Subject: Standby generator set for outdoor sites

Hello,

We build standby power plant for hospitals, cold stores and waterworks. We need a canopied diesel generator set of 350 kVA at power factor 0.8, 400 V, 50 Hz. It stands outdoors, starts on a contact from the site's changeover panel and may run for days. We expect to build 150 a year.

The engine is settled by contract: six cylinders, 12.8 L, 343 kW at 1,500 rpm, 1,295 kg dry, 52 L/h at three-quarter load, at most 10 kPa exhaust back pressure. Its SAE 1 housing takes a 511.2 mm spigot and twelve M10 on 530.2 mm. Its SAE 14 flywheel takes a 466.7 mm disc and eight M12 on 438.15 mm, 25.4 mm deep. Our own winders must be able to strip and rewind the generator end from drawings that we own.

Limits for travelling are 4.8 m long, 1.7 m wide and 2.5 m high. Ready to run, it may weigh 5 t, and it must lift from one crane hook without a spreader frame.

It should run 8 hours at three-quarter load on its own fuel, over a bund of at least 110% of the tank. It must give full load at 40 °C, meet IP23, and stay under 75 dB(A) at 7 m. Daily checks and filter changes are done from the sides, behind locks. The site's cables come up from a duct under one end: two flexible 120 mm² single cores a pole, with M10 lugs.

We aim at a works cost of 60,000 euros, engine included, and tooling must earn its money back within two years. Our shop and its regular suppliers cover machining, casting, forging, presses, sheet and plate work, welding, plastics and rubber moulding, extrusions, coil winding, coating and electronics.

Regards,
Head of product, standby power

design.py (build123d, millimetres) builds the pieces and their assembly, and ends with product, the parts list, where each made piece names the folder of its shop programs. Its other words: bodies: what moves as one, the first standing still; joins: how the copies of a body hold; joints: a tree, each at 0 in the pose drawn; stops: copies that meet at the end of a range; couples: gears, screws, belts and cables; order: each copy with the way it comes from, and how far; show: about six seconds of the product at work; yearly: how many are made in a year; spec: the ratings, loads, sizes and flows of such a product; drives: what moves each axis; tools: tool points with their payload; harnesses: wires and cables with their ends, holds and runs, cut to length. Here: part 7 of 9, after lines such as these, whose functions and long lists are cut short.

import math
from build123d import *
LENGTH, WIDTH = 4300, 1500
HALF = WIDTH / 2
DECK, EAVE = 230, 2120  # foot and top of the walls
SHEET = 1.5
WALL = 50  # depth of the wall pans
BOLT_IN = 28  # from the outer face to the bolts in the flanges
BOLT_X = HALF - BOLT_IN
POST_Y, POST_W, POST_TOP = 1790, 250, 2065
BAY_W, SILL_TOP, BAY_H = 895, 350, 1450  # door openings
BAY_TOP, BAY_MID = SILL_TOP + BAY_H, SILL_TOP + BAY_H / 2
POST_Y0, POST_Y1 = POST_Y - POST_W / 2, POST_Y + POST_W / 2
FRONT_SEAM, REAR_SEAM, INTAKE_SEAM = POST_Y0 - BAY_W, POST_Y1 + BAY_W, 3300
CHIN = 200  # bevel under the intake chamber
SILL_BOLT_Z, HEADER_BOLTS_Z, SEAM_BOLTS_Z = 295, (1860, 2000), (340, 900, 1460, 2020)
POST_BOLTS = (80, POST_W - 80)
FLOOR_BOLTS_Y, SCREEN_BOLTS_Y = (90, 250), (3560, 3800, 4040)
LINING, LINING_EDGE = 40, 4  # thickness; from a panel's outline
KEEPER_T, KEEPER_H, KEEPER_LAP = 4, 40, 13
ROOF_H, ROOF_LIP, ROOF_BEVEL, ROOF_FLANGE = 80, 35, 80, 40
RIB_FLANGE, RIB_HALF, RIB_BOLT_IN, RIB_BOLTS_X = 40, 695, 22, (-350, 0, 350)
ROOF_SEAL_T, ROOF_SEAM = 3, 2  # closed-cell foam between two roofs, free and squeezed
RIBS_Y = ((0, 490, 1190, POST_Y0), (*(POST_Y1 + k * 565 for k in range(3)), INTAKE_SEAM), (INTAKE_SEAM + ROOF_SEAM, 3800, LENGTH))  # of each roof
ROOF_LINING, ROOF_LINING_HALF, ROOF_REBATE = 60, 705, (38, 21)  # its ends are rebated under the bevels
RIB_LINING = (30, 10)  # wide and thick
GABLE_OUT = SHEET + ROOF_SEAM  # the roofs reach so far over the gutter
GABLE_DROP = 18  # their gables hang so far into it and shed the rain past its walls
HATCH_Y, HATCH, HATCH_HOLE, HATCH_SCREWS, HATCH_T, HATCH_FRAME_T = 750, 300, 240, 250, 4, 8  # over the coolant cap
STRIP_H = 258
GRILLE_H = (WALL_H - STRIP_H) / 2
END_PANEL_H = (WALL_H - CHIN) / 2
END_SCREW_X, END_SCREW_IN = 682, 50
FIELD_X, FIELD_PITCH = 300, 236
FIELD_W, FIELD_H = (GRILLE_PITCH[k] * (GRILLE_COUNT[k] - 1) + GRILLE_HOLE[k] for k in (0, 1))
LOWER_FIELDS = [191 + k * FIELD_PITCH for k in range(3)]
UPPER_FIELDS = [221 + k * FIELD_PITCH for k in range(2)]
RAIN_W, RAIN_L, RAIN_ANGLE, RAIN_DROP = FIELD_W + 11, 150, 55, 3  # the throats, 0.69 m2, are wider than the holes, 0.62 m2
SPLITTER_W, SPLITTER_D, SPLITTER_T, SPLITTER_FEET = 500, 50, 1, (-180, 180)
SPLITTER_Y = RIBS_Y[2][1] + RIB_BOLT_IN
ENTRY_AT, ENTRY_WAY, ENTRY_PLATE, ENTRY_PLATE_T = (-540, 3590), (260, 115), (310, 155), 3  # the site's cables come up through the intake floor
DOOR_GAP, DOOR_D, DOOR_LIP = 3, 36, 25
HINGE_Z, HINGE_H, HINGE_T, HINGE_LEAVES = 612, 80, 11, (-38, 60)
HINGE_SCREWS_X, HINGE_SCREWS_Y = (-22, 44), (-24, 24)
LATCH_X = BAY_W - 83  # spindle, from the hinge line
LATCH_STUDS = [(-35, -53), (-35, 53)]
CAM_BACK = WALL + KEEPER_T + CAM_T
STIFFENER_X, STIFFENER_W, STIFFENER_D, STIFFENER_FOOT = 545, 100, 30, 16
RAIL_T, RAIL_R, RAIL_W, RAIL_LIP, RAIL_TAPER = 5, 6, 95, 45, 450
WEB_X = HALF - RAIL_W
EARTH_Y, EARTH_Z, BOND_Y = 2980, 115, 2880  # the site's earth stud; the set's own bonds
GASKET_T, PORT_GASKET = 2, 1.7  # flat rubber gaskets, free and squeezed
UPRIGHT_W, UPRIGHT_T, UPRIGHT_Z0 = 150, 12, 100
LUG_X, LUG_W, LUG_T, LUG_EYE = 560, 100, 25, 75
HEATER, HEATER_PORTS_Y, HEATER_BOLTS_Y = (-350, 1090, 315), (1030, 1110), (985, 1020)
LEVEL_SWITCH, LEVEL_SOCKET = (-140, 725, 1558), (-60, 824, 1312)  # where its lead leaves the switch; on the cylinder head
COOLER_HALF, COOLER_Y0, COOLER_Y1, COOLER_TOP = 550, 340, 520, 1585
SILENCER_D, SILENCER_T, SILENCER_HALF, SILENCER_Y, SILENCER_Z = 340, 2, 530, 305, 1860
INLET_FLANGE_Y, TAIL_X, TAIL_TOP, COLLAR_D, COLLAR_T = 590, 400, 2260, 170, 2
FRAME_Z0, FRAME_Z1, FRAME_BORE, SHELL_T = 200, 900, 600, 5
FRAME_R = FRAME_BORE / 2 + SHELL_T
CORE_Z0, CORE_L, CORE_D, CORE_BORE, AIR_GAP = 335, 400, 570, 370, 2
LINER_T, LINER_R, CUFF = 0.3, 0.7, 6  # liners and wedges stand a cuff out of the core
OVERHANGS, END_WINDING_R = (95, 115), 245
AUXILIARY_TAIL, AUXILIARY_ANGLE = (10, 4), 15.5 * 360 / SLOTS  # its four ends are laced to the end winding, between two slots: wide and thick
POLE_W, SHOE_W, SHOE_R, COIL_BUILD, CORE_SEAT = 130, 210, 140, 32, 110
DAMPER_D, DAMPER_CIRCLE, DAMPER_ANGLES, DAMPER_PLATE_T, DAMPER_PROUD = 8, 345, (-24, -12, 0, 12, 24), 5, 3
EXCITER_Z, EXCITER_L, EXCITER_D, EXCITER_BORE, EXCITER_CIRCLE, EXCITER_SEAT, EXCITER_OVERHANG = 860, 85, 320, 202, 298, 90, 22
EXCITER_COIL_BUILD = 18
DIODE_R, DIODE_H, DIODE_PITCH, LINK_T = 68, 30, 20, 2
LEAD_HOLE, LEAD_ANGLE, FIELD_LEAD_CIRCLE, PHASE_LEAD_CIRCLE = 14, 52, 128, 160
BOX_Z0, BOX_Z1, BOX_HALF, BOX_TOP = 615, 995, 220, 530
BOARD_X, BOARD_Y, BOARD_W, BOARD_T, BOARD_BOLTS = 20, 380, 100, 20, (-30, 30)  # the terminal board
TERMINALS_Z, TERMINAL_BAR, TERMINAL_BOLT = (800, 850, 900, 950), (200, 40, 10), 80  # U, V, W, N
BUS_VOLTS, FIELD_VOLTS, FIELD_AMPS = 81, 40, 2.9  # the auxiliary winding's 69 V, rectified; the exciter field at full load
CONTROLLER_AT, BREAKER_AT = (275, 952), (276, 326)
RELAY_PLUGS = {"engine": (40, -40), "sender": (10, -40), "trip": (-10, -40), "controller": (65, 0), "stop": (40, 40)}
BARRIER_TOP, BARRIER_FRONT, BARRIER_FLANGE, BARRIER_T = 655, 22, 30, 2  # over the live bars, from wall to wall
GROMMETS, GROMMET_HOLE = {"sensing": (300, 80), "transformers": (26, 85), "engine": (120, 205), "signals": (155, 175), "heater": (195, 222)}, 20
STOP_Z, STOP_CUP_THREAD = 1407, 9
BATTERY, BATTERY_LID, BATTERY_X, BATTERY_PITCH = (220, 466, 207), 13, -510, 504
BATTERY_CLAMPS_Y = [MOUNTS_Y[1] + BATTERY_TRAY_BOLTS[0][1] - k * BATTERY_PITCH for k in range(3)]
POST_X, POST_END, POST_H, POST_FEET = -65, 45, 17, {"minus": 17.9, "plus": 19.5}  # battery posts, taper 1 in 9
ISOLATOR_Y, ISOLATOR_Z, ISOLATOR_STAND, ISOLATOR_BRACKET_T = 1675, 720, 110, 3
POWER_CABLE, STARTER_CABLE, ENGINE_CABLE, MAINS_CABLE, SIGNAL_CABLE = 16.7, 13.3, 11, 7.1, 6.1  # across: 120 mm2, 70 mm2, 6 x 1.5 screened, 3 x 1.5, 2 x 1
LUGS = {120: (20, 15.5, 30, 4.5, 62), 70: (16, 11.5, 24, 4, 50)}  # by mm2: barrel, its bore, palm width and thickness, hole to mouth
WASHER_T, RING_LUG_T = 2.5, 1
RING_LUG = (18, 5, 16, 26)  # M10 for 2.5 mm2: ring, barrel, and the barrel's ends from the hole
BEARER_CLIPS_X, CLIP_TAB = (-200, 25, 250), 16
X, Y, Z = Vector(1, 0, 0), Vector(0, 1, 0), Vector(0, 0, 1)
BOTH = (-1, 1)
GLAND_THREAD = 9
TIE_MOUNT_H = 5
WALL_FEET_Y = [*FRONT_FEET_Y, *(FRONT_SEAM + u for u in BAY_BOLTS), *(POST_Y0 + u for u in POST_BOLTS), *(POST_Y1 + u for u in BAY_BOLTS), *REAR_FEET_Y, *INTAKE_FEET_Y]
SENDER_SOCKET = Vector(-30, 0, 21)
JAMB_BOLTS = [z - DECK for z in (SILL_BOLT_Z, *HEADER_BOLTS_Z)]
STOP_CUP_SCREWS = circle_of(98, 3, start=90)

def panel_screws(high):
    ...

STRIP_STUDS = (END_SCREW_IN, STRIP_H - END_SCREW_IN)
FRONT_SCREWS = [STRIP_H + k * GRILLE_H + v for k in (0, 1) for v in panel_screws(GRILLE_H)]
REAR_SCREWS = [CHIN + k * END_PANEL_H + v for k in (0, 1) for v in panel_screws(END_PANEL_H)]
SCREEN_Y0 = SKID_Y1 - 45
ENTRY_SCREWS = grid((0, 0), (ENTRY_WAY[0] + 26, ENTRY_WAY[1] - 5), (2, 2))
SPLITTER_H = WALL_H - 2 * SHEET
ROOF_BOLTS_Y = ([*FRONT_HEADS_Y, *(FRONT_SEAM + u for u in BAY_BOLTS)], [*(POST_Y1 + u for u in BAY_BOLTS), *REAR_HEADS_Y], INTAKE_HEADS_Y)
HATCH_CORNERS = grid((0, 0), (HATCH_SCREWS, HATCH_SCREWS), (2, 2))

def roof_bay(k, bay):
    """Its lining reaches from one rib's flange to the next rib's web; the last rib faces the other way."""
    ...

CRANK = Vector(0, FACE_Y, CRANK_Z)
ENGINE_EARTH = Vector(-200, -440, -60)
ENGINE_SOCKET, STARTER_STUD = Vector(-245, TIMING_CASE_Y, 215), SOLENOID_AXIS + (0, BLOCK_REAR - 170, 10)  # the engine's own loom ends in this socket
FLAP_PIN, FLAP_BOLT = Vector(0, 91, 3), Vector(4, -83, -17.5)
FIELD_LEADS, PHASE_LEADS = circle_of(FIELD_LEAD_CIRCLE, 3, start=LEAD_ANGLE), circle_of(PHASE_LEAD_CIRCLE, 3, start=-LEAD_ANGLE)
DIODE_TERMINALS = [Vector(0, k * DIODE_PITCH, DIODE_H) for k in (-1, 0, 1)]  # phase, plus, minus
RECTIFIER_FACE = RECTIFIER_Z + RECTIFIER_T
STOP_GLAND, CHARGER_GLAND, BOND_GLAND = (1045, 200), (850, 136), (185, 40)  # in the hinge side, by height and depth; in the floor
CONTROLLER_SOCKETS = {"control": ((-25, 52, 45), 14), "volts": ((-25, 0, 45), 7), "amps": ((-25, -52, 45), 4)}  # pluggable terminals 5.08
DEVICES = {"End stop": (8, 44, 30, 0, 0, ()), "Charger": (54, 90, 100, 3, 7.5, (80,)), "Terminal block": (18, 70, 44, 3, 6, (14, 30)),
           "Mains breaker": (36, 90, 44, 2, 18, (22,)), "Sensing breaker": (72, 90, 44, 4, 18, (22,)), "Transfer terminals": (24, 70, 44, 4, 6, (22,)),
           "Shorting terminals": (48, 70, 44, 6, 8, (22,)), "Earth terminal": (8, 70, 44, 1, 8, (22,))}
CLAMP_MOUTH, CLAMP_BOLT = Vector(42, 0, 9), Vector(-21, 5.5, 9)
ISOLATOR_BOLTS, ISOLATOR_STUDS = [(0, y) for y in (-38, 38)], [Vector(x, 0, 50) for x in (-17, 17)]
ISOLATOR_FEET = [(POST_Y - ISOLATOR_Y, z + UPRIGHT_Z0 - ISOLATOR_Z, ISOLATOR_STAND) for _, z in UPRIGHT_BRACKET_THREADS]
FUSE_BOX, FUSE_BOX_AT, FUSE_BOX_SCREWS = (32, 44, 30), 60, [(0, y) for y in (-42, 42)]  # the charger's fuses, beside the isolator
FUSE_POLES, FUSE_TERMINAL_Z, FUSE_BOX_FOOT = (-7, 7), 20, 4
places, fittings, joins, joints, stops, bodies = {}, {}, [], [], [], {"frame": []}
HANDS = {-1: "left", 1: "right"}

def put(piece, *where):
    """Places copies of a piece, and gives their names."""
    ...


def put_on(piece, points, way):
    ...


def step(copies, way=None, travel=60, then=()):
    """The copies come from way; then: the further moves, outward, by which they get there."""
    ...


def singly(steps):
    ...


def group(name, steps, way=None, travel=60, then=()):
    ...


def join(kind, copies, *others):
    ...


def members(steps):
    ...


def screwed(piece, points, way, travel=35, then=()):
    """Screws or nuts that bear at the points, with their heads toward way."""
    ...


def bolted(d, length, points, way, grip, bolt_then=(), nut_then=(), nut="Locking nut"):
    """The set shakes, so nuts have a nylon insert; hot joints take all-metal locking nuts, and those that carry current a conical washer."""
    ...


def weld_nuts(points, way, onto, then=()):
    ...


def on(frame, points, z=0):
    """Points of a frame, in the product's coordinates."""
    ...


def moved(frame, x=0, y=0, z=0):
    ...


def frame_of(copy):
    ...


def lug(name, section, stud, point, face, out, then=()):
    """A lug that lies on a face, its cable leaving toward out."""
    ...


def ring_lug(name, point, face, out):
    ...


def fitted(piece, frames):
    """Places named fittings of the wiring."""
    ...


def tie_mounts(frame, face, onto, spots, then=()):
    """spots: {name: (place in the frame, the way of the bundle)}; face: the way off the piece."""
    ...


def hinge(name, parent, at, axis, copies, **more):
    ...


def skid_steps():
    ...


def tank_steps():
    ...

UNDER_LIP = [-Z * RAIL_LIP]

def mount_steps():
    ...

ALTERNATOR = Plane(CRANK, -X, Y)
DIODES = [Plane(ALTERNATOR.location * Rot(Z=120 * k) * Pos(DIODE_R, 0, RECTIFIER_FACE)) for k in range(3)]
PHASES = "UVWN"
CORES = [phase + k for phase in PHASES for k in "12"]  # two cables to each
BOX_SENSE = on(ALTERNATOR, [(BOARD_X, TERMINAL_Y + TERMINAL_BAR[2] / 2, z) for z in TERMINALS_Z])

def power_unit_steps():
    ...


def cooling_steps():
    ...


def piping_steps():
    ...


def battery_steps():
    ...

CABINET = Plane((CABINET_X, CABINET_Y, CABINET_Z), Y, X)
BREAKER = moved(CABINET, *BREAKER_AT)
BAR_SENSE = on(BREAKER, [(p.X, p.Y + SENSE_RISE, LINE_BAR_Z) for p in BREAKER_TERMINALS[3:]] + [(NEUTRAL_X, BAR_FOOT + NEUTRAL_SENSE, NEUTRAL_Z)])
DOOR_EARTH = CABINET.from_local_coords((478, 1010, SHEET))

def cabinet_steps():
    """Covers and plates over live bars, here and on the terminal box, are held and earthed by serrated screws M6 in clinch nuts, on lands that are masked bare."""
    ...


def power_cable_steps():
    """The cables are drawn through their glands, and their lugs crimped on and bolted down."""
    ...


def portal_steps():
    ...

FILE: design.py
def starter_cable_steps():
    face = Vector(UPRIGHT_T + ISOLATOR_STAND - WEB_X, ISOLATOR_Y, ISOLATOR_Z)
    bracket, frame, palm = Plane(face, Y, -X), Plane(face, Y, X), LUGS[70][3]
    body, key = put("Isolator", frame), put("Isolator key", frame)
    hinge("battery isolator", "frame", face, X, key, range=[0, 90], holds_by=body + key)
    switch = step(body + key) + step(put("Isolator bracket", bracket), -X, 10, [Y * 70]) + screwed("Bolt M6x12", on(bracket, ISOLATOR_BOLTS, ISOLATOR_BRACKET_T), -X)
    fuses = moved(frame, FUSE_BOX_AT)
    switch += step(put("Fuse box", fuses), X) + screwed("Screw M5x10", on(fuses, FUSE_BOX_SCREWS, FUSE_BOX_FOOT), X)
    steps = group("isolator", switch, X, 10, [-Y * 110]) + screwed("Bolt M8x16", on(bracket, ISOLATOR_FEET, -ISOLATOR_BRACKET_T), X, then=[Y * 100])
    upright = Plane((UPRIGHT_T - WEB_X, POST_Y, 0), Y, X)
    steps += tie_mounts(upright, X, ["Portal upright-1"], {f"charger {k}": ((0, z), -Z) for k, z in enumerate((1150, 930), 1)})
    studs = [("isolator out", *on(frame, ISOLATOR_STUDS[:1]), X, -Z, ()), ("isolator in", *on(frame, ISOLATOR_STUDS[1:]), X, Y, (Z * 90, -Y * 30)), ("starter", CRANK + STARTER_STUD, -Y, X, ())]
    for name, seat, way, out, then in studs:
        ring = ring_lug("charger plus", seat + way * palm, way, -Z) if name == "isolator in" else []
        steps += lug(name, 70, 10, seat, way, out, then) + ring + screwed("Washer nut M10", [seat + way * (palm + RING_LUG_T * len(ring))], way, 20)
    steps += lug("engine earth", 70, 10, CRANK + ENGINE_EARTH, -X, -Z) + ring_lug("charger minus", CRANK + ENGINE_EARTH - X * palm, -X, Y)
    steps += screwed("Bolt M10x20", [CRANK + ENGINE_EARTH - X * (palm + RING_LUG_T)], -X)
    for battery, pole, out in (("Battery-1", "plus", (X - Y).normalized()), ("Battery-1", "minus", -X), ("Battery-2", "plus", -X), ("Battery-2", "minus", Y.rotate(Axis.Z, 25))):
        post = Plane(frame_of(battery).from_local_coords((POST_X, (BATTERY[1] / 2 - POST_END) * (1 if pole == "plus" else -1), BATTERY[2])), out, Z)
        clamp = join("clamp", fitted(f"Post clamp {pole}", {f"{battery} {pole}": post}), [battery])
        steps += step(clamp, Z, 25) + bolted(6, 20, on(post, [CLAMP_BOLT]), post.y_dir, 2 * CLAMP_BOLT.Y) + step(join("clamp", put(f"Post cover {pole}", post), clamp), Z, 25)  # the cover is stretched on
    return steps


BAYS = {"front": (FRONT_SEAM, 1), "rear": (REAR_SEAM, -1)}  # hinge line, and the way to the post


def wall(side, y, z, depth=0):
    return Plane((side * (HALF - depth), y, z), -Y * side, -X * side)


def wall_steps(side):
    hand, inward, x = HANDS[side], -X * side, side * BOLT_X
    post = put(f"Post {hand}", wall(side, POST_Y + side * POST_W / 2, DECK))
    panels = {"front": put(f"Front panel {hand}", wall(side, 0, DECK)), "rear": put(f"Rear panel {hand}", wall(side, REAR_SEAM, DECK))}
    intake = put(f"Intake panel {hand}", wall(side, INTAKE_SEAM, DECK))
    steps = step(post) + step(join("weld", put("Keeper", wall(side, POST_Y, BAY_MID, WALL)), post), inward)

    def with_strip(piece, panel, y, screws, way):
        strip = put(piece, Plane((side * END_SCREW_X, y + way * 1.5 * SHEET + side * SHEET / 2, DECK), X * side, -Y * side))
        nuts = weld_nuts([(side * END_SCREW_X, y + way * 2 * SHEET, DECK + v) for v in screws], Y * way, strip)
        return group(f"{hand} {piece.lower()}", step(panel) + step(join("weld", strip, panel), inward, 100) + nuts, -Y * way)

    def lined(piece, panel, frame):
        return step(join("glue", put(piece, frame), panel), inward)

    soft = []
    for bay, (seam, way) in BAYS.items():
        middle = seam + way * BAY_W / 2
        sill, header = put("Sill", wall(side, middle + side * BAY_W / 2, DECK)), put("Header", Plane((side * HALF, middle - side * BAY_W / 2, EAVE), Y * side, inward))
        steps += step(sill + header, -Y * way) + bolted(8, 16, [(x, seam + way * (BAY_W - SHEET), DECK + v) for v in JAMB_BOLTS], -Y * way, 2 * SHEET)
        steps += with_strip("Front screw strip", panels[bay], 0, FRONT_SCREWS, 1) if way > 0 else step(panels[bay], Y)
        steps += bolted(8, 16, [(x, seam + way * SHEET, DECK + v) for v in JAMB_BOLTS], Y * way, 2 * SHEET)
        soft += lined("Header lining", header, moved(frame_of(header[0]), z=SHEET))
        soft += step(join("clamp", put("Door seal", wall(side, middle, BAY_MID)), post, panels[bay], sill, header), -inward)
    steps += with_strip("Rear screw strip", intake, LENGTH, REAR_SCREWS, -1) + bolted(8, 16, [(x, INTAKE_SEAM + SHEET, z) for z in SEAM_BOLTS_Z], Y, 2 * SHEET)
    for piece, panel, y in (("Front lining", panels["front"], 0), ("Rear lining", panels["rear"], REAR_SEAM), ("Intake lining", intake, INTAKE_SEAM),
                            ("Lower post lining", post, POST_Y0), ("Stop post lining" if side < 0 else "Upper post lining", post, POST_Y0)):
        soft += lined(piece, panel, Plane((side * (HALF - SHEET - LINING / 2) - LINING / 2, y, DECK), Y, X))
    if side < 0:
        frame = wall(side, POST_Y, STOP_Z)
        bodies["stop button"] = put("Stop button", frame)
        steps += step(put("Stop cup", frame), -X) + screwed("Screw M4x10", on(frame, STOP_CUP_SCREWS, SHEET), X)
        steps += step(put("Stop switch", frame) + bodies["stop button"], -X) + step(put("Stop contact block", frame), X) + tie_mounts(frame, X, post, {"stop 1": ((40, 85, SHEET), Y)})
        joints.append({"name": "stop button", "type": "slide", "on": "frame", "moves": "stop button", "at": list(frame.origin), "axis": list(X), "range": [0, 5], "holds_by": ["Stop switch-1", "Stop button-1"]})
    steps = group(f"{hand} wall", steps + soft + [s for bay in BAYS for s in door_steps(side, bay)], -inward, 200)
    for in_bays, then in ((False, [inward * 40]), (True, [Z * 68, inward * 40])):
        steps += bolted(10, 20, [(x, y, DECK + SHEET) for y in WALL_FEET_Y if (FRONT_SEAM < y < REAR_SEAM) == in_bays], Z, SHEET + RAIL_T, then, UNDER_LIP)
    return steps


def floor_bolts(side):
    down, inward = (Y - Z).normalized(), [X * side * -80]
    flat = bolted(8, 16, [(side * BOLT_X, y, DECK) for y in FLOOR_BOLTS_Y + SCREEN_BOLTS_Y], -Z, 2 * SHEET, nut_then=inward)
    return flat + bolted(8, 16, [(side * BOLT_X, LENGTH - CHIN / 3, DECK + 2 * CHIN / 3)], down, 2 * SHEET, nut_then=inward)

def canopy_steps():
    steps = wall_steps(-1) + step(put("Outlet floor", Pos(0, 0, DECK + SHEET)) + put("Intake screen", Pos(0, SCREEN_Y0, DECK + SHEET)), X, 100) + floor_bolts(-1)
    entry = Plane((*ENTRY_AT, DECK + SHEET), X, -Z)
    steps += wall_steps(1) + floor_bolts(1) + step(put("Entry plate", entry), -Z) + screwed("Tapping screw", on(entry, ENTRY_SCREWS, ENTRY_PLATE_T), -Z)
    for k, x in enumerate(RIB_BOLTS_X):
        frame = Plane((x - BOLT_IN, SPLITTER_Y, DECK + 2 * SHEET), Y, X)
        splitter = put("Splitter", frame)
        steps += group(f"splitter {k + 1}", step(splitter) + step(join("glue", put("Splitter lining", moved(frame, 0, SPLITTER_H / 2, SPLITTER_T)), splitter), X), Z, 2000)
    steps += bolted(8, 16, [(x, SPLITTER_Y + dy, DECK + SHEET) for x in RIB_BOLTS_X for dy in SPLITTER_FEET], -Z, SHEET + SPLITTER_T, nut_then=[X * 60])
    gutter = put("Gutter", Pos(0, POST_Y, POST_TOP))
    steps += step(gutter, Z, 150) + step(join("glue", put("Lug seal", *[Pos(side * LUG_X, POST_Y, POST_TOP + SHEET) for side in BOTH]), gutter), Z, 130)
    for side in BOTH:
        steps += bolted(8, 16, [(side * BOLT_X, POST_Y0 + u, POST_TOP + SHEET) for u in POST_BOLTS], Z, 2 * SHEET, nut_then=[X * side * -40, Y * 300])
    ceiling = EAVE + ROOF_H - SHEET
    roofs = (("Front roof", (None, "Hatch roof lining", "Front roof lining"), POST_Y0 - RIB_BOLT_IN, SHEET), ("Middle roof", (*["Middle roof lining"] * 2, "Narrow roof lining"), POST_Y1 + RIB_BOLT_IN, SHEET),
             ("Rear roof", ("Rear roof lining", "End roof lining"), SPLITTER_Y, SPLITTER_T))
    for k, ((piece, linings, tied_y, tied_t), ribs_y, bolts_y) in enumerate(zip(roofs, RIBS_Y, ROOF_BOLTS_Y)):
        skin = put(piece, Pos(0, ribs_y[0], EAVE))
        roof, ribs, strips = step(skin), [], []
        for y in reversed(ribs_y):
            way = -1 if y == ribs_y[-1] else 1
            rib = put("Roof rib", Plane((0, y, EAVE), -X * way, Y * way))
            ribs += rib
            roof += step(join("weld", rib, skin), -Y * way, 60 + (y - ribs_y[0]) * (way > 0))
            if y + way * RIB_BOLT_IN == tied_y:
                roof += weld_nuts([(x, tied_y, EAVE + SHEET) for x in RIB_BOLTS_X], Z, rib, [Y * way * 60])
            elif COOLER_Y1 < y < LENGTH:
                strips += join("glue", put("Rib lining", Pos(0, y + way * RIB_FLANGE / 2, EAVE - RIB_LINING[1])), rib)
        for side in BOTH:
            roof += weld_nuts([(side * BOLT_X, y, EAVE + SHEET) for y in bolts_y], Z, skin, [X * side * -60])
        if piece == "Front roof":
            roof += step(join("weld", put("Hatch frame", Pos(0, HATCH_Y, ceiling - HATCH_FRAME_T)), skin), -Z, 100)
            roof += step(join("weld", put("Rain collar", Pos(TAIL_X, SILENCER_Y, EAVE + ROOF_H)), skin), Z)
            seat = Plane((0, HATCH_Y, EAVE + ROOF_H), X, Z)
            roof += step(put("Hatch gasket", seat), Z) + step(put("Hatch", moved(seat, z=PORT_GASKET)), Z) + screwed("Panel screw", on(seat, HATCH_CORNERS, PORT_GASKET + HATCH_T), Z)
        if piece == "Middle roof":
            roof += step(join("glue", put("Roof seal", Plane((0, INTAKE_SEAM, EAVE), -X, Y)), ribs[:1]), Y)
        if piece != "Rear roof":
            way = 1 if piece == "Front roof" else -1
            face = Plane((0, POST_Y - way * (POST_W / 2 - GABLE_OUT), EAVE), -X * way, Y * way)
            gable = join("weld", put("Gutter gable", face), skin)
            roof += step(gable, Y * way) + step(join("glue", put("Gutter seal", moved(face, 0, -GABLE_DROP / 2, -ROOF_SEAL_T)), gable), -Z, 40)
        for bay, lining in enumerate(linings):
            if lining:
                roof += step(join("glue", put(lining, Pos(0, roof_bay(k, bay)[0], ceiling - ROOF_LINING)), skin), -Z, 100)
        steps += group(piece.lower(), roof + step(strips, -Z), Z, 200)
        steps += screwed("Bolt M8x16", [(x, tied_y, EAVE - tied_t) for x in RIB_BOLTS_X], -Z, 18, [X * 100, -Z * 300])
        for side in BOTH:
            steps += singly(screwed("Bolt M8x16", [(side * BOLT_X, y, EAVE - SHEET) for y in bolts_y], -Z, 18, [X * side * -100, -Z * 300]))
    steps += step(join("glue", put("Seam cap", Plane((0, INTAKE_SEAM + ROOF_SEAM / 2, EAVE + ROOF_H + SHEET), X, -Z)), ["Middle roof-1", "Rear roof-1"]), Z)
    tail = Vector(TAIL_X, SILENCER_Y, TAIL_TOP)
    flap = put("Rain flap", Pos(tail))
    hinge("rain flap", "frame", tail + FLAP_PIN, -X, flap, range=[0, 80], holds_by="load")
    return steps + step(join("clamp", put("Flap clamp", Pos(tail)), ["Tail pipe-1"]) + flap, Z) + bolted(6, 16, [tail + FLAP_BOLT], X, 2 * FLAP_BOLT.X, nut="All-metal nut")


def end_wall_steps():
    frame = Plane((0, 0, DECK), -X, Y)
    strip, studs = put("Plain strip", frame), on(frame, [(side * END_SCREW_X, v) for side in BOTH for v in STRIP_STUDS])
    steps = group("plain strip", step(strip) + step(join("press", put_on("Stud M6x16", studs, Y), strip), -Y), -Y)
    for side in BOTH:
        steps += screwed("Locking nut M6", [p + Y * 2 * SHEET for p in studs if p.X * side > 0], Y, then=[X * side * -100, Z * STRIP_H])
    facing = Z.rotate(Axis.X, 90 - RAIN_ANGLE)
    for k, (piece, fields) in enumerate((("Lower grille", LOWER_FIELDS), ("Upper grille", UPPER_FIELDS))):
        face = moved(frame, 0, STRIP_H + k * GRILLE_H)
        grille = put(piece, face)
        sills = on(face, [(side * FIELD_X, v - FIELD_H / 2 - RAIN_DROP) for side in BOTH for v in fields], SHEET)
        steps += group(piece.lower(), step(grille) + step(join("weld", put("Rain tray", *[Plane(p - facing * SHEET, X, facing) for p in sills]), grille), Y), -Y, 150)
        steps += screwed("Panel screw", on(face, [(side * END_SCREW_X, v) for side in BOTH for v in panel_screws(GRILLE_H)]), -Y)
        face = Plane((0, LENGTH, DECK + CHIN + k * END_PANEL_H), X, -Y)
        panel = put("End panel", face)
        steps += group(f"end panel {k + 1}", step(panel) + step(join("glue", put("End lining", moved(face, 0, END_PANEL_H / 2, SHEET)), panel), -Y), Y)
        steps += screwed("Panel screw", on(face, [(side * END_SCREW_X, v) for side in BOTH for v in panel_screws(END_PANEL_H)]), Y)
    return steps


def door_steps(side, bay):
    name, (seam, way), out = f"{HANDS[side]} {bay}", BAYS[bay], X * side
    frame = Plane((side * HALF, seam, BAY_MID), Y * way, -out)
    latch, pivots = moved(frame, LATCH_X), [moved(frame, 0, end * HINGE_Z) for end in BOTH]
    door, housing, handle, fixed = put("Door", frame), put("Latch housing", latch), put("Latch handle", latch), put("Hinge frame leaf", *pivots)
    cam = step(put("Latch cam", moved(latch, z=WALL + KEEPER_T)), -out) + screwed("Bolt M6x10", on(latch, [(0, 0)], CAM_BACK), -out)
    stiffener = put("Door stiffener", frame.location * Pos(STIFFENER_X, 0, SHEET + STIFFENER_D) * Rot(Y=180))
    steps = step(door)
    for up in (frame.y_dir, -frame.y_dir):
        edge = frame.from_local_coords((BAY_W / 2, 0, 0)) + up * (BAY_H / 2 - DOOR_GAP)
        steps += step(join("weld", put("Door cap", Plane(edge, out.cross(up), -up)), door), up)
    steps += step(join("weld", stiffener, door), -out) + step(housing + handle, out, 80) + screwed("Locking nut M6", on(latch, LATCH_STUDS, SHEET), -out)
    for pivot, leaf in zip(pivots, fixed):
        swinging = put("Hinge door leaf", pivot)
        steps += step([leaf] + swinging, out) + screwed("Bolt M6x10", on(pivot, [(HINGE_SCREWS_X[1], y) for y in HINGE_SCREWS_Y], SHEET), -out)
    steps += step(join("glue", put("Door lining", moved(frame, z=SHEET)) + put("Wide door lining", moved(frame, z=SHEET)), door), -out)
    turning = handle + members(cam)
    hinge(f"{name} door", "frame", frame.origin + out * HINGE_T, frame.y_dir, [copy for copy in members(steps) if copy not in fixed + turning], range=[0, 180], holds_by="hand", after={f"{name} latch": 90})
    hinge(f"{name} latch", f"{name} door", latch.origin, X * -way, turning, range=[0, 90], holds_by=housing + handle)
    stops.append({"joint": f"{name} door", "at": 180, "between": swinging + fixed[1:]})
    return group(f"{name} door", steps, out, 100) + screwed("Bolt M6x10", [p for pivot in pivots for p in on(pivot, [(HINGE_SCREWS_X[0], y) for y in HINGE_SCREWS_Y], SHEET)], -out) + cam


order = skid_steps() + tank_steps() + mount_steps() + power_unit_steps() + cooling_steps() + battery_steps() + piping_steps() + cabinet_steps() + power_cable_steps()
order += portal_steps() + starter_cable_steps() + canopy_steps() + end_wall_steps()


# Wiring
#
# Supplies
#   400 V, 556 A   stator, two 120 mm2 cores a phase, through the terminal box to the 630 A breaker; the site's cables go on the load bars
#   400 V, 2 A     line bars, through the sensing breaker to the controller (Sensing, Door loom)
#   230 V, 1 mA    terminal bars to the regulator's sensing input (Regulator sensing)
#   69 V, 3.15 A   auxiliary winding to the regulator (Auxiliary leads), which gives the exciter field 40 V, 2.9 A, and 5.6 A at most (Exciter leads)
#   57 A DC        exciter armature, through the rotating diodes (Armature leads) to the four field coils in series (Field leads and links)
#   230 V, 10 A    the site's mains at terminal block 2, through the mains breaker to terminal block 1 (Mains in, Mains out)
#   24 V, 150 Ah   two batteries in series, through the isolator to the starter; from there by the engine's own fused loom and the Engine cable
#                  to the relay board: 5 A for relays and stop loop, 2 A for the controller
#   27.6 V, 5 A    the mains charger, through 7.5 A fuses beside the isolator to its battery side and to the engine's earth bolt (Charger output, plus and minus)
#   28 V, 80 A     the belt-driven charging alternator, by the engine's loom to the starter's stud, and back to the batteries (Starter cable)
# Loads and inputs
#   starter relay and fuel: relays K1 and K2; speed, oil pressure and coolant temperature: CAN from the engine's control unit (Engine cable)
#   coolant heater, 6.5 A: its own thermostat (Heater cable); charger, 0.8 A (Charger mains)
#   shunt trip: relay K3 (Shunt trip); stop button: cuts the feed of K1 and K2, and tells the controller (Stop cable)
#   fuel level (Sender cable) and the three current transformers, 5 A, by their earthed shorting terminals (Transformer leads and earth): inputs of the controller (Door loom)
#   the site's transfer switch, which watches the mains: remote start input and two changeover outputs, at the transfer terminals (Door loom)

harnesses = []
COLOURS = dict(zip(PHASES, ("brown", "black", "grey", "blue")))
MAINS = (("L", "brown"), ("N", "blue"), ("PE", "green-yellow"))
LINE_BARS = ("Line bar U-1", "Line bar V-1", "Line bar W-1", "Neutral bar-1")
THREADED = {"fitted_in_place": True}  # this lug or plug goes on after the cable is through its gland


def plain(value):
    """Vectors as lists, however deep they lie."""
    if isinstance(value, dict):
        return {key: plain(item) for key, item in value.items()}
    return [plain(item) for item in value] if isinstance(value, (list, tuple, Vector)) else value


def harness(name, after, ends, holds, runs, **conductors):
    harnesses.append(plain({"name": name, "after": after, "ends": ends, "holds": holds, "runs": runs, **conductors}))


def lead(name, after, start, way, end, wires, cable=None, d=None, covers=None):
    """A harness without branches. way: free lengths, points and holds in turn. wires: (net, size and colour, amps), pin to pin. covers: by stretch."""
    holds, stretches = {}, [["a"]]
    for stop in way:
        if isinstance(stop, dict):
            hold = f"hold {len(stretches)}"
            holds[hold] = stop
            stretches[-1].append(hold)
            stretches.append([hold])
        else:
            stretches[-1].append(stop)
    stretches[-1].append("b")
    runs = [{"via": run, "cover": covers[k]} if k in (covers or {}) else run for k, run in enumerate(stretches)]
    if cable:
        conductors = {"cables": [{"kind": cable, "d": d, "from": "a", "to": "b", "cores": [[net, str(pin), str(pin), *rest] for pin, (net, *rest) in enumerate(wires, 1)]}]}
    else:
        conductors = {"wires": [[net, f"a.{pin}", f"b.{pin}", *rest] for pin, (net, *rest) in enumerate(wires, 1)]}
    harness(name, after, {"a": start, "b": end}, holds, runs, **conductors)


def wire_end(copy, by, at, out, **more):
    return {"on": copy, "by": by, "at": at, "out": out, **more}


def lug_end(name, onto):
    copy, frame = fittings[name], frame_of(fittings[name])
    _, section, stud = copy.rpartition("-")[0].split()
    barrel, *_, reach = LUGS[int(section)]
    return wire_end(onto, f"ring {stud}", frame.from_local_coords((reach, 0, barrel / 2)), frame.x_dir, drawn=copy)


def rail_end(copy, end, row=0, poles=None):
    """Ferrules in the upper (1) or lower (-1) terminals of a device on the rail; its poles count from the hinge side."""
    frame, (_, high, _, count, pitch, rows) = frame_of(copy), DEVICES[copy.rpartition("-")[0]]
    pins = on(frame, [(((count - 1) / 2 - pole) * pitch, end * high / 2, rows[row]) for pole in poles or range(count)])
    return wire_end(copy, "ferrule", (pins[0] + pins[-1]) / 2, Z * end, row=Y, pins={str(k): pin for k, pin in enumerate(pins, 1)})


def relay_plug(name):
    return {"board": "Relay board-1", "ref": f"J{list(RELAY_PLUGS).index(name) + 1}"}


def gland(name):
    frame = frame_of(fittings[name])
    return {"by": fittings[name], "at": frame.from_local_coords((0, 0, GLAND_THREAD)), "along": frame.z_dir}


def clip(name, d):
    frame = frame_of(fittings[name])
    return {"by": fittings[name], "at": frame.from_local_coords((CLIP_TAB - 1, 0, d / 2 + 2)), "along": frame.y_dir}


def tie(name, d):
    frame = frame_of(fittings[name])
    return {"tie": fittings[name], "at": frame.from_local_coords((0, 0, TIE_MOUNT_H + d / 2)), "along": frame.x_dir}


def polar(r, angle, z):
    """A point about the alternator's shaft."""
    return ALTERNATOR.from_local_coords(Vector(r, 0, z).rotate(Axis.Z, angle))


def coil_end(piece, count, k, r, across, z, by, out):
    return wire_end(f"{piece}-{k % count + 1}", by, ALTERNATOR.from_local_coords(Vector(r, across, z).rotate(Axis.Z, 360 * k / count)), out)


def in_box(x, y, z):
    return ALTERNATOR.from_local_coords((x, y, z))


def in_cabinet(x, y, z):
    return CABINET.from_local_coords((x, y, z))


def grommet(name, aside=0):
    """The way up through a grommet of the barrier."""
    x, z = GROMMETS[name]
    return [in_cabinet(x + aside, BARRIER_TOP + up, z) for up in (-12, 10)]


def rotor_wiring():
    """The rotor's leads run in glass sleeving; they and the links are laced down with glass tape, which the impregnating resin sets hard."""
    head, rings, inner, outer, wire = CORE_Z0 + CORE_L + DAMPER_PLATE_T + COIL_BUILD, RECTIFIER_FACE + DIODE_H, 90, 128, "10 mm2 silicone"
    on_shaft = {"after": "@rectifier"}
    for k, (hole, diode) in enumerate(zip(PHASE_LEADS, DIODES)):
        start, terminal = ALTERNATOR.from_local_coords(hole + Z * (EXCITER_Z + EXCITER_L + EXCITER_OVERHANG)), diode.from_local_coords(DIODE_TERMINALS[0])
        toward = (ALTERNATOR.from_local_coords(hole + Z * rings) - terminal).normalized()
        lead(f"Armature lead {k + 1}", "@rectifier", wire_end("Exciter winding-1", "weld", start, Y), [74, start + Y * 22],
             wire_end(f"Diode module-{k + 1}", "ring M5", terminal, toward, row=Y), [(f"E{k + 1}", "6 mm2 silicone white", 44)], covers={0: "sleeve"})
    for k, (ring, colour, across, free) in enumerate((("Plus", "red", -45, 80), ("Minus", "blue", -15, 71))):
        angle = LEAD_ANGLE + 120 * k
        band = {"by": "tape", "on": "Shaft-1", "at": polar(54, angle, 826), "along": Y} | on_shaft
        lead(f"Field lead {ring.lower()}", f"{ring} ring-1", wire_end(f"{ring} ring-1", "weld", polar(FIELD_LEAD_CIRCLE / 2, angle, rings), -Y),
             [194, polar(FIELD_LEAD_CIRCLE / 2, angle, EXCITER_Z), band, free], coil_end("Field coil", 4, k + 1, inner, across, head, "weld", Y) | on_shaft,
             [(f"FIELD_{ring.upper()}", f"{wire} {colour}", 57)], covers={0: "sleeve", 1: "sleeve"})
    lying, link_r, laced = head + 3.25, 108, 30  # each link lies straight across two coil heads; the long ones are laced to both
    for number, (k, r, free) in enumerate(((0, outer, 43), (3, inner, 38.5), (2, outer, 43)), 1):
        chord, middle = polar(1, 90 * k + 135, 0) - CRANK, polar(link_r, 90 * k + 45, lying)
        a, b = (coil_end("Field coil", 4, k + (way < 0), r, (link_r * math.sqrt(2) - r) * way, lying, "weld", chord * way) for way in (1, -1))
        first, second = ({"by": "tape", "on": end["on"], "at": middle - end["out"] * laced, "along": chord} for end in (a, b))
        lead(f"Field link {number}", "@rectifier", a, [free, first, 2 * laced, second, free] if r == outer else [free], b, [(f"FIELD_{number}", f"{wire} white", 57)])


def stator_wiring():
    head, done = EXCITER_Z - 5 - EXCITER_COIL_BUILD, fittings["winding U2"]
    start, finish = 115, 127  # the radii at which each coil's ends come out
    exciter = lambda k, r: coil_end("Exciter field coil", 8, k, r, 0, head, "solder", -Y)
    for k in range(2, 9):  # like coils, joined finish to finish and start to start, so that the poles alternate
        r, free = ((finish, 122), (start, 113))[k % 2]
        lead(f"Exciter link {k - 1}", "@exciter field", exciter(k, r), [free, polar(r, 45 * k + 22.5, head - 18)], exciter(k + 1, r), [(f"EXCITER_{k - 1}", "1 mm2 silicone white", FIELD_AMPS)])
    pair = [("BUS", "1.5 mm2 silicone red", FIELD_AMPS), ("FIELD", "1.5 mm2 silicone black", FIELD_AMPS)]
    mouth, onward = polar(195, 92, FRAME_Z1 - 22), polar(1, 182, 0) - CRANK  # a plug pair behind the top window lets the rear shield come off
    ends = {"plus": exciter(2, start), "minus": exciter(1, start), "plug": {"by": "Deutsch 2", "at": mouth, "out": -onward, "row": Y, "mates": "Exciter leads.a"}}
    harness("Exciter tails", "@rear shield", ends, {"band": {"by": "tape", "on": "Exciter field core-1", "at": polar(149, 67.5, EXCITER_Z - 3), "along": polar(1, 67.5, 0) - CRANK}},
            [["plus", 90, polar(112, 78, head - 14), "band"], ["minus", 90, polar(112, 57, head - 14), "band"], ["band", 85, "plug"]],
            wires=[[net, f"plug.{pin}", f"{end}.1", *rest] for pin, (end, (net, *rest)) in enumerate(zip(ends, pair), 1)])
    ends = {"a": {"by": "Deutsch 2", "at": mouth, "out": onward, "row": Y, "mates": "Exciter tails.plug"}, "regulator": {"board": "Regulator board-1", "ref": "J2", "out": -Z}}
    holds = {"lacing": {"by": "tape", "on": "Stator winding-1", "at": polar(215, 113, CORE_Z0 + CORE_L + OVERHANGS[1] + 3.5), "along": polar(1, 150, 0) - CRANK},
             "rear": tie("box field 1", 6), "front": tie("box field 2", 6)}
    sleeved = ["lacing", 315, polar(FRAME_R, 114.5, 856), in_box(-60, 345, 850), "rear", 74, "front", 165, in_box(-100, 345, BOX_Z0 + 25), "regulator"]
    harness("Exciter leads", done, ends, holds, [["a", 62, "lacing"], {"via": sleeved, "cover": "sleeve"}],
            wires=[[net, f"regulator.{3 - pin}", f"a.{pin}", *rest] for pin, (net, *rest) in enumerate(pair, 1)])
    for k, (core, free) in enumerate(zip(CORES, (225, 285, 235, 292, 250, 305, 270, 325))):
        angle, x, y = ((118, -167, 335), (128, -198, 335))[k % 2]
        root, bar = 758 + 24 * (k // 2), TERMINALS_Z[k // 2]
        lead(f"Stator lead {core}", done, wire_end("Stator winding-1", "weld", polar(END_WINDING_R, angle, root), polar(1, angle, 0) - CRANK), [free, in_box(x, y, (2 * root + bar) / 3)],
             lug_end(f"winding {core}", f"Terminal bar-{k // 2 + 1}"), [(core[0], "120 mm2 silicone black", 278)])

    ends = {phase: wire_end(f"Terminal bar-{k + 1}", "ring M5", p, -Y, row=Z) for k, (phase, p) in enumerate(zip(PHASES, BOX_SENSE))}
    runs = [[phase, free, *[in_box(BOARD_X, 414 + 6 * k, z - 15) for z in TERMINALS_Z[:k][::-1]], "tie"] for k, (phase, free) in enumerate(zip(PHASES, (80, 137, 190, 241)))]
    harness("Regulator sensing", "Box side-1", ends | {"regulator": {"board": "Regulator board-1", "ref": "J1", "out": -X}}, {"tie": tie("box sense", 7.5)},
            [*[{"via": run, "cover": "sleeve"} for run in runs], ["tie", 135, "regulator"]],
            wires=[[phase + ">GND" * (phase == "N"), f"{phase}.1", f"regulator.{4 - k}", f"1.5 mm2 silicone {COLOURS[phase]}", 1] for k, phase in enumerate(PHASES)])
    outward, tail = polar(1, AUXILIARY_ANGLE, 0) - CRANK, CORE_Z0 + CORE_L + CUFF + AUXILIARY_TAIL[1] / 2
    ends = {"winding": wire_end("Auxiliary winding-1", "solder", polar(END_WINDING_R, AUXILIARY_ANGLE, tail), outward, row=outward.cross(Y), pitch=3), "regulator": {"board": "Regulator board-1", "ref": "J3", "out": -X}}
    harness("Auxiliary leads", done, ends, {"tie": tie("box auxiliary", 7.5)},
            [{"via": ["winding", 285, polar(FRAME_R, AUXILIARY_ANGLE - 1, tail - 2), in_box(-100, 350, 750), in_box(-45, 400, 757), "tie"], "cover": "sleeve"}, ["tie", 100, "regulator"]],
            wires=[[net, f"winding.{pin}", f"regulator.{pin}", f"1.5 mm2 silicone {colour}", 2.5]
                   for pin, (net, colour) in enumerate((("GND", "blue"), ("Z3", "white"), ("Z2", "yellow"), ("Z1", "orange")), 1)])


def power_wiring():
    """Between the glands each core runs in a corrugated conduit, which ends in cuffs of shrink sleeve; its hanging quarter turn lets the alternator rock on its mounts."""
    done, cuff, earth = fittings["right rail"], 33, [("PE", "120 mm2 flex green-yellow", 0)]
    for pole, (phase, loop, inside) in enumerate(zip(PHASES, (258, 345, 430, 500), (278, 233, 188, 129))):
        for core in (phase + "1", phase + "2"):
            outlet, inlet, outermost = gland(f"box gland {core}"), gland(f"inlet gland {core}"), core == "N2"
            cuffs = [{"at": hold["at"] + hold["along"] * cuff, "along": hold["along"]} for hold in (outlet, inlet)]
            (x0, y0, z0), (x1, y1, z1) = (hold["at"] for hold in cuffs)
            crown = Vector(x1 + (x0 - x1) / 4, y0 + (y1 - y0) / 6, (z0 + 2 * z1) / 3)
            lead(f"Power {core}", fittings["line N2"], lug_end(f"box {core}", f"Terminal bar-{pole + 1}") | THREADED,
                 [71, outlet, cuff, cuffs[0], loop + 40 * outermost, crown, cuffs[1], cuff, inlet, inside],
                 lug_end(f"line {core}", LINE_BARS[pole]) | THREADED, [(phase, "120 mm2 silicone black", 278)], covers={1: "shrink", 2: "conduit 23", 3: "shrink"})
    lead("Frame bond", done, lug_end("frame", "Foot saddle-4"), [400, Vector(480, 2840, 345)], lug_end("right rail", "Rail right-1"), earth)
    lead("Cabinet bond", done, lug_end("earth bar", "Earth bar-1") | THREADED, [93, gland("bond gland"), 515, Vector(-535, 2680, 330), Vector(-490, 2800, 315), Vector(-540, BOND_Y, 255)],
         lug_end("left rail", "Rail left-1"), earth)


def battery_wiring():
    """The amps are the charging alternator's: cranking lasts seconds."""
    done, cable = "Post cover minus-2", "70 mm2 flex black"
    post = lambda name: wire_end(name.split()[0], "ring M10", frame_of(fittings[name]).from_local_coords(CLAMP_MOUTH), frame_of(fittings[name]).x_dir, drawn=fittings[name])  # crimped into a post clamp
    lead("Battery link", done, post("Battery-2 plus"), [480, Vector(-665, 1485, 455), Vector(-650, BATTERY_CLAMPS_Y[1], 400), Vector(-665, 1600, 455)], post("Battery-1 minus"), [("+12V", cable, 80)])
    lead("Battery plus", done, post("Battery-1 plus"), [340, Vector(-485, 1865, 610)], lug_end("isolator in", "Isolator-1"), [("+24V", cable, 80)])
    lead("Starter cable", done, lug_end("isolator out", "Isolator-1"),
         [495, Vector(-420, 1730, 560), clip("starter clip 1", STARTER_CABLE), 302, clip("starter clip 2", STARTER_CABLE), 550, Vector(340, 1850, 550), Vector(420, 1740, 700)],
         lug_end("starter", "Starter-1"), [("BATTERY", cable, 80)])
    lead("Battery minus", done, post("Battery-2 minus"), [950, Vector(-635, 1210, 470), Vector(-645, 1280, 420), Vector(-635, 1350, 480), Vector(-560, 1425, 545), Vector(-420, 1520, 560), Vector(-280, 1585, 510)],
         lug_end("engine earth", "Engine block-1"), [("GND", cable, 80)])


def charger_wiring():
    """The charger has its own pair to the battery side of the isolator, fused at that end: with the key off it charges the batteries, and all else is dead."""
    done, box, d = "Post cover minus-2", frame_of("Fuse box-1"), MAINS_CABLE
    terminal = lambda x, end: box.from_local_coords((x, end * FUSE_BOX[1] / 2, FUSE_TERMINAL_Z))
    ring = lambda name, onto: wire_end(onto, "ring M10", frame_of(fittings[name]).from_local_coords((RING_LUG[3], 0, RING_LUG[1] / 2)), frame_of(fittings[name]).x_dir, drawn=fittings[name])
    lead("Charger output", done, rail_end("Charger-1", -1, 0, (0, 1)), [255, in_cabinet(150, *CHARGER_GLAND), gland("charger gland"), 430, Vector(-560, 1930, 1270), tie("charger 1", d), 222, tie("charger 2", d), 245],
         wire_end("Fuse box-1", "ferrule", terminal(0, 1), Z, row=Y, pitch=FUSE_POLES[1] - FUSE_POLES[0]), [("CHARGE", "red", 5), ("CHARGE_RETURN", "black", 5)], "2x1.5 cable", d)
    lead("Charger plus", done, wire_end("Fuse box-1", "ferrule", terminal(FUSE_POLES[0], -1), -Z), [100, Vector(-495, 1712, 660)],
         ring("charger plus", "Isolator-1"), [("+24V", "2.5 mm2 flex red", 5)], covers={0: "sleeve"})
    lead("Charger minus", done, wire_end("Fuse box-1", "ferrule", terminal(FUSE_POLES[1], -1), -Z), [395, Vector(-470, 1745, 650), Vector(-330, 1720, 610)],
         ring("charger minus", "Engine block-1"), [("GND", "2.5 mm2 flex black", 5)], covers={0: "sleeve"})


def cabinet_wiring():
    done, rail = "Lock tongue-1", "End stop-2"
    mains = lambda count, amps: [(net, f"1.5 mm2 {colour}", amps * (net != "PE")) for net, colour in MAINS[:count]]
    lead("Mains in", rail, rail_end("Terminal block-2", 1, 1, (0, 1)), [75, in_cabinet(285, 1035, 188)], rail_end("Mains breaker-1", 1, 0, (1, 0)), mains(2, 7.3))
    lead("Mains out", rail, rail_end("Mains breaker-1", -1, 0, (1, 0)), [80, in_cabinet(256, 885, 186)], rail_end("Terminal block-1", -1, 1, (0, 1)), mains(2, 7.3))
    lead("Charger mains", rail, rail_end("Terminal block-1", 1, 1), [100, in_cabinet(226, 1035, 161)], rail_end("Charger-1", 1), mains(3, 0.8))
    lead("Shunt trip", done, wire_end("Breaker-1", "lead", BREAKER.from_local_coords((-70, 25, 100)), -Y, row=X), [75, tie("trip", 5), 340, in_cabinet(160, 520, 115), *grommet("signals", 3.5)], relay_plug("trip") | THREADED | {"keyed": "a coding key in pole 1"},
         [("TRIP", "1 mm2 red", 1.2), ("GND", "1 mm2 black", 1.2)], covers={1: "sleeve"})

    ends = {phase: wire_end(bar, "ring M5", p, -Y if phase == "N" else Z, row=-X) for phase, bar, p in zip(PHASES, LINE_BARS, BAR_SENSE)} | {"breaker": rail_end("Sensing breaker-1", -1)}
    over = lambda y: in_cabinet(GROMMETS["sensing"][0], y, GROMMETS["sensing"][1])
    runs = [["U", 110, "fork"], ["V", 83, "fork"], ["W", 78, "fork"], ["N", 180, in_cabinet(355, 510, 60), "fork"], {"via": ["fork", 245, over(BARRIER_TOP + 12), "tie"], "cover": "sleeve"}, ["tie", 155, "breaker"]]
    harness("Sensing", done, ends, {"fork": {"at": over(BARRIER_TOP - 30), "along": Z}, "tie": tie("sensing", 9)}, runs,
            wires=[[phase, f"{phase}.1", f"breaker.{pin}", f"1.5 mm2 600 V {COLOURS[phase]}", 0.1] for pin, phase in enumerate(PHASES, 1)])

    screen = moved(CABINET, *CONTROLLER_AT)
    ends = {name: wire_end("Controller-1", f"pluggable 5.08 {poles}", screen.from_local_coords(mouth), X, row=Y) for name, (mouth, poles) in CONTROLLER_SOCKETS.items()}
    ends["shorting"] = rail_end("Shorting terminals-1", 1, 0, (0, 2, 4, 1))
    ends |= {"board": relay_plug("controller"), "breaker": rail_end("Sensing breaker-1", 1), "earth": rail_end("Terminal block-1", 1, 0, (2,)), "transfer": rail_end("Transfer terminals-1", 1),
             "door": wire_end("Weld stud M6x16-1", "ring M6", DOOR_EARTH, Z, row=X)}
    bundles = {"door 0": 4, "door 1": 4, "door 2": 15, "door 3": 16, "side 1": 16, "side 2": 15, "plate 1": 11, "plate 2": 11, "plate 3": 10, "plate 4": 7.5}
    holds = {name: tie(name, d) for name, d in bundles.items()}
    tied = [["control", 175, in_cabinet(205, 1015, 75), "door 2"], ["volts", 195, in_cabinet(205, 985, 75), "door 2"], ["amps", 230, in_cabinet(205, 950, 75), "door 2"],
            ["side 1", 95, "side 2", 145, "board"], ["side 2", 255, in_cabinet(45, 810, 190), "plate 1", 180, "plate 2", 127, "plate 3", 95, "breaker"], ["plate 3", 87, "plate 4", 75, "shorting"]]
    runs = [{"via": ["door 2", 105, "door 3", 260, in_cabinet(62, 860, 40), "side 1"], "cover": "spiral"}, *[{"via": run, "cover": "ties"} for run in tied], ["door", 115, "door 0", 142, "door 1", 140, "door 2"],
            ["plate 2", 125, in_cabinet(215, 1036, 204), "earth"], ["plate 2", 65, "transfer"]]
    control = {"LEVEL_RETURN": "brown", "LEVEL": "white", "START_COIL": "orange", "FUEL_COIL": "violet", "TRIP_COIL": "grey", "RUN": "pink", "GND": "black", "CONTROL": "red"}
    transfer = {"REMOTE_START": "green", "CLOSE_MAINS": "yellow", "CLOSE_SET": "blue", "COMMON": "black"}
    bus = {"kind": "2x0.25 screened twisted pair cable, 120 ohm", "d": 4.6, "from": "board", "to": "control", "cores": [["CAN_L", "1", "1", "green", 0.03], ["CAN_H", "2", "2", "yellow", 0.03]]}
    wires = [[net, f"board.{pin}", f"control.{pin}", f"0.75 mm2 flex {colour}", 0.4 if pin > 8 else 0.03] for pin, (net, colour) in enumerate(control.items(), 3)]
    wires += [[net, f"transfer.{pin}", f"control.{pin + 10}", f"0.5 mm2 flex {colour}", 0.2] for pin, (net, colour) in enumerate(transfer.items(), 1)]
    wires += [[f"SENSE_{phase}", f"breaker.{k + 1}", f"volts.{2 * k + 1}", f"1 mm2 flex 600 V {COLOURS[phase]}", 0.1] for k, phase in enumerate(PHASES)]
    wires += [[f"CT_{name}", f"shorting.{pin}", f"amps.{pin}", f"1.5 mm2 flex {colour}", 4.6] for pin, (name, colour) in enumerate(zip((*"UVW", "COMMON"), COLOURS.values()), 1)]
    harness("Door loom", done, ends, holds, runs, wires=wires + [["PE", "earth.1", "door.1", "2.5 mm2 flex green-yellow", 0]], cables=[bus])


def transformer_wiring():
    """The secondaries land on terminals whose slides short them before the controller is unplugged; their S2 legs are bridged there, and earthed."""
    done = "Lock tongue-1"
    ends = {phase: wire_end(copy, "ferrule", frame_of(copy).from_local_coords((0, 0, 38)), X, row=Y, pitch=14) for k, phase in enumerate("UVW", 1) for copy in [f"Current transformer-{k}"]}
    holds = {name: tie(name, 9) for name in ("side 3", "barrier 1", "barrier 2", "CT riser")} | {"fork": {"at": in_cabinet(180, 485, 150), "along": Y}}
    trunk = ["fork", 205, "side 3", 265, *grommet("transformers"), in_cabinet(65, 682, 90), "barrier 1", 212, "barrier 2", 175, "CT riser", 170, "terminals"]
    harness("Transformer leads", done, ends | {"terminals": rail_end("Shorting terminals-1", -1)}, holds,
            [{"via": trunk, "cover": "ties"}, ["fork", 70, "U"], ["fork", 120, "V"], ["fork", 165, in_cabinet(280, 470, 150), "W"]],
            wires=[[net, f"{phase}.{pin}", f"terminals.{2 * k + pin}", f"1.5 mm2 flex {COLOURS[phase]}", 4.6] for k, phase in enumerate("UVW") for pin, net in enumerate((f"CT_{phase}", "CT_COMMON"), 1)])
    lead("Transformer earth", "End stop-2", rail_end("Shorting terminals-1", 1, 0, (5,)), [125, in_cabinet(429, 1030, 185)], rail_end("Earth terminal-1", 1), [("CT_COMMON>PE", "2.5 mm2 flex green-yellow", 0)])

def outside_wiring():
    done, sender = "@cabinet", frame_of("Level sender-1").from_local_coords(SENDER_SOCKET)
    lead("Engine cable", done, wire_end("Engine block-1", "Deutsch 8", CRANK + ENGINE_SOCKET, Y, row=Z), [390, Vector(-262, 2170, 925), gland("engine gland"), 275, in_cabinet(120, 550, 176), grommet("engine")[0]],
         relay_plug("engine") | THREADED,
         [("BATTERY", "red", 5), ("GND", "black", 5), ("IGNITION", "violet", 0.5), ("START", "orange", 2), ("CAN_H", "yellow", 0.03), ("CAN_L", "green", 0.03)], "6x1.5 screened cable, three twisted pairs", ENGINE_CABLE)
    lead("Coolant level lead", done, wire_end("Expansion tank-1", "lead", Vector(LEVEL_SWITCH), Y), [495, Vector(-135, 900, 1545), Vector(-100, 915, 1490), Vector(-62, 835, 1465)],
         wire_end("Engine block-1", "Deutsch 2", Vector(LEVEL_SOCKET), Z, row=X), [("COOLANT", "brown", 0.02), ("COOLANT_RETURN", "blue", 0.02)], "2x0.75 cable", 5.6)
    d = SIGNAL_CABLE
    lead("Sender cable", done, wire_end("Level sender-1", "Superseal 2", sender, -X, row=Y),
         [400, clip("sender clip 3", d), 227, clip("sender clip 2", d), 227, clip("sender clip 1", d), 425, Vector(-320, 2270, 440), gland("sender gland"), 375, in_cabinet(150, 170, 208),
          tie("sender 1", d), 122, tie("sender 2", d), 290, *grommet("signals", -3)], relay_plug("sender") | THREADED | {"keyed": "a coding key in pole 2"}, [("LEVEL", "brown", 0.02), ("LEVEL_RETURN", "blue", 0.02)], "2x1 cable", d)
    walled = {"after": "@left wall"}
    lead("Stop cable", fittings["stop 1"], wire_end("Stop contact block-1", "ferrule", frame_of("Stop contact block-1").from_local_coords((0, 21, 60)), Z, row=Y, pitch=10),
         [115, tie("stop 1", d), 385, Vector(-675, 1900, 1495), tie("stop 3", d) | walled, 205, in_cabinet(-65, STOP_GLAND[0], 160), gland("stop gland") | walled, 260,
          in_cabinet(95, 1010, 195), tie("stop 2", d) | walled, 72], relay_plug("stop") | THREADED | walled,
         [("RUN", "blue", 2.5), ("+24V", "brown", 2.5)], "2x1 cable", d)
    d = MAINS_CABLE
    lead("Heater cable", done, wire_end("Coolant heater-1", "lead", Vector(HEATER) + Y * 110, Y),
         [355, clip("heater clip 2", d), 507, clip("heater clip 1", d), 480, Vector(-376, 2130, 325), Vector(-372, 2230, 380), Vector(-330, 2315, 510), gland("heater gland"), 375, in_cabinet(190, 170, 205),
          tie("heater 1", d), 122, tie("heater 2", d), 235, *grommet("heater"), in_cabinet(240, 690, 205), tie("heater 3", d), 165], rail_end("Terminal block-1", -1),
         [(net, colour, 6.5 * (net != "PE")) for net, colour in MAINS], "3x1.5 cable", d)


for wiring in (rotor_wiring, stator_wiring, cabinet_wiring, transformer_wiring, outside_wiring, power_wiring, battery_wiring, charger_wiring):
    wiring()


# The list of pieces

BEIGE, BLACK, GREEN, ZINC, RUBBER = "#c6c2a3 paint", "black paint", "#3f8f7b paint", "zinc steel", "black rubber"
ENGINE = "diesel engine, six cylinders 12.8 L, turbocharged, 343 kW at 1500 rpm, SAE 1/14, with 24 V starter, charging alternator, governor and speed sensor"
COOLING_PACK = "cooling pack for 343 kW: radiator, charge air cooler and expansion tank"
ISOLATOR = "battery isolator switch 24 V 250 A, 2500 A for 5 s"
BOLTS = {5: (10,), 6: (10, 12, 16, 20, 30, 50), 8: (16, 20, 30, 35), 10: (20, 25, 30, 35), 12: (16, 20, 25, 30, 35, 40, 50), 16: (35,)}
HOSE_CLIPS = (19, 24, 36, 60, 130, 140)


def made(material, finish, *names):
    return {name: {"folder": name.lower().replace(" ", "_"), "material": material, "finish": finish} for name in names}


def bought(what, material, finish, grams=None, *threads):
    piece = {"bought": what, "material": material, "finish": finish}
    return piece | ({"grams": grams} if grams else {}) | ({"threads": sum(threads, [])} if threads else {})


def tapped(d, points, way, depth, male=False, pitch=None):
    pitch = pitch or {4: 0.7, 5: 0.8, 6: 1, 8: 1.25, 10: 1.5, 12: 1.75, 16: 2}[d]
    return [{"male": male, "d": d, "pitch": pitch, "from": list(Vector(p)), "to": list(Vector(p) + way * depth)} for p in points]


def both_hands(*names):
    return [f"{name} {hand}" for name in names for hand in HANDS.values()]


pieces = {
    **made("mild steel S235", BLACK, *both_hands("Rail", "Cooler post"), "Rail end", "Rail gusset", "Foot gusset", "Front cross channel", "Cross channel", "Tank rest", "Spill tray", "Cable bridge", "Tank tub", "Tank end", "Tank lid", "Filler neck", "Sender boss", "Pipe boss", "Drain boss",
           "Dip pipe", "Vent pipe", "Bearer", "Bearer packer", "Mount pad", "Mount bracket", "Portal upright", "Portal beam", "Lifting lug", "Battery tray", "Frame shell", "Frame ring", "Frame bar", "Frame eye", "Foot sole", "Foot saddle",
           "Fan guard", "Inner fan guard", "Guard rib", "Shroud strip"),
    **made("steel DC01", BEIGE, *both_hands("Front panel", "Rear panel", "Intake panel", "Post"), "Sill", "Header", "Door", "Door cap", "Door stiffener", "Lower grille", "Upper grille", "Rain tray", "Plain strip", "End panel",
           "Front screw strip", "Rear screw strip", "Outlet floor", "Intake screen", "Splitter", "Front roof", "Middle roof", "Rear roof", "Roof rib", "Hatch", "Gutter", "Gutter gable", "Seam cap",
           "Plinth", "Cabinet shell", "Cabinet top", "Cabinet floor", "Cover cleat", "Mid rail", "Breaker cover", "Cabinet door"),
    **made("mild steel S235", "steel", "Tank baffle", "Silencer plate", "Silencer can", "Silencer core", "Can end"),
    **made("mild steel S235", BEIGE, "Keeper", "Hatch frame", "Rain collar", "Lock keeper", "Cabinet foot"),
    **made("steel DC01", BLACK, "Bulkhead", "Shroud", "Belt guard", "Pulley guard", "Tensioner guard", "Outlet screen", "Inlet screen", "Box front", "Box floor", "Box end", "Box side", "Box lid"),
    **made("aluminium 5052-H32", BLACK, "Box outlet side"),
    **made("steel DC01", "#e3d21c paint", "Isolator bracket"),
    **made("galvanised steel DX51D", ZINC, "Breaker bracket", "Control plate"),
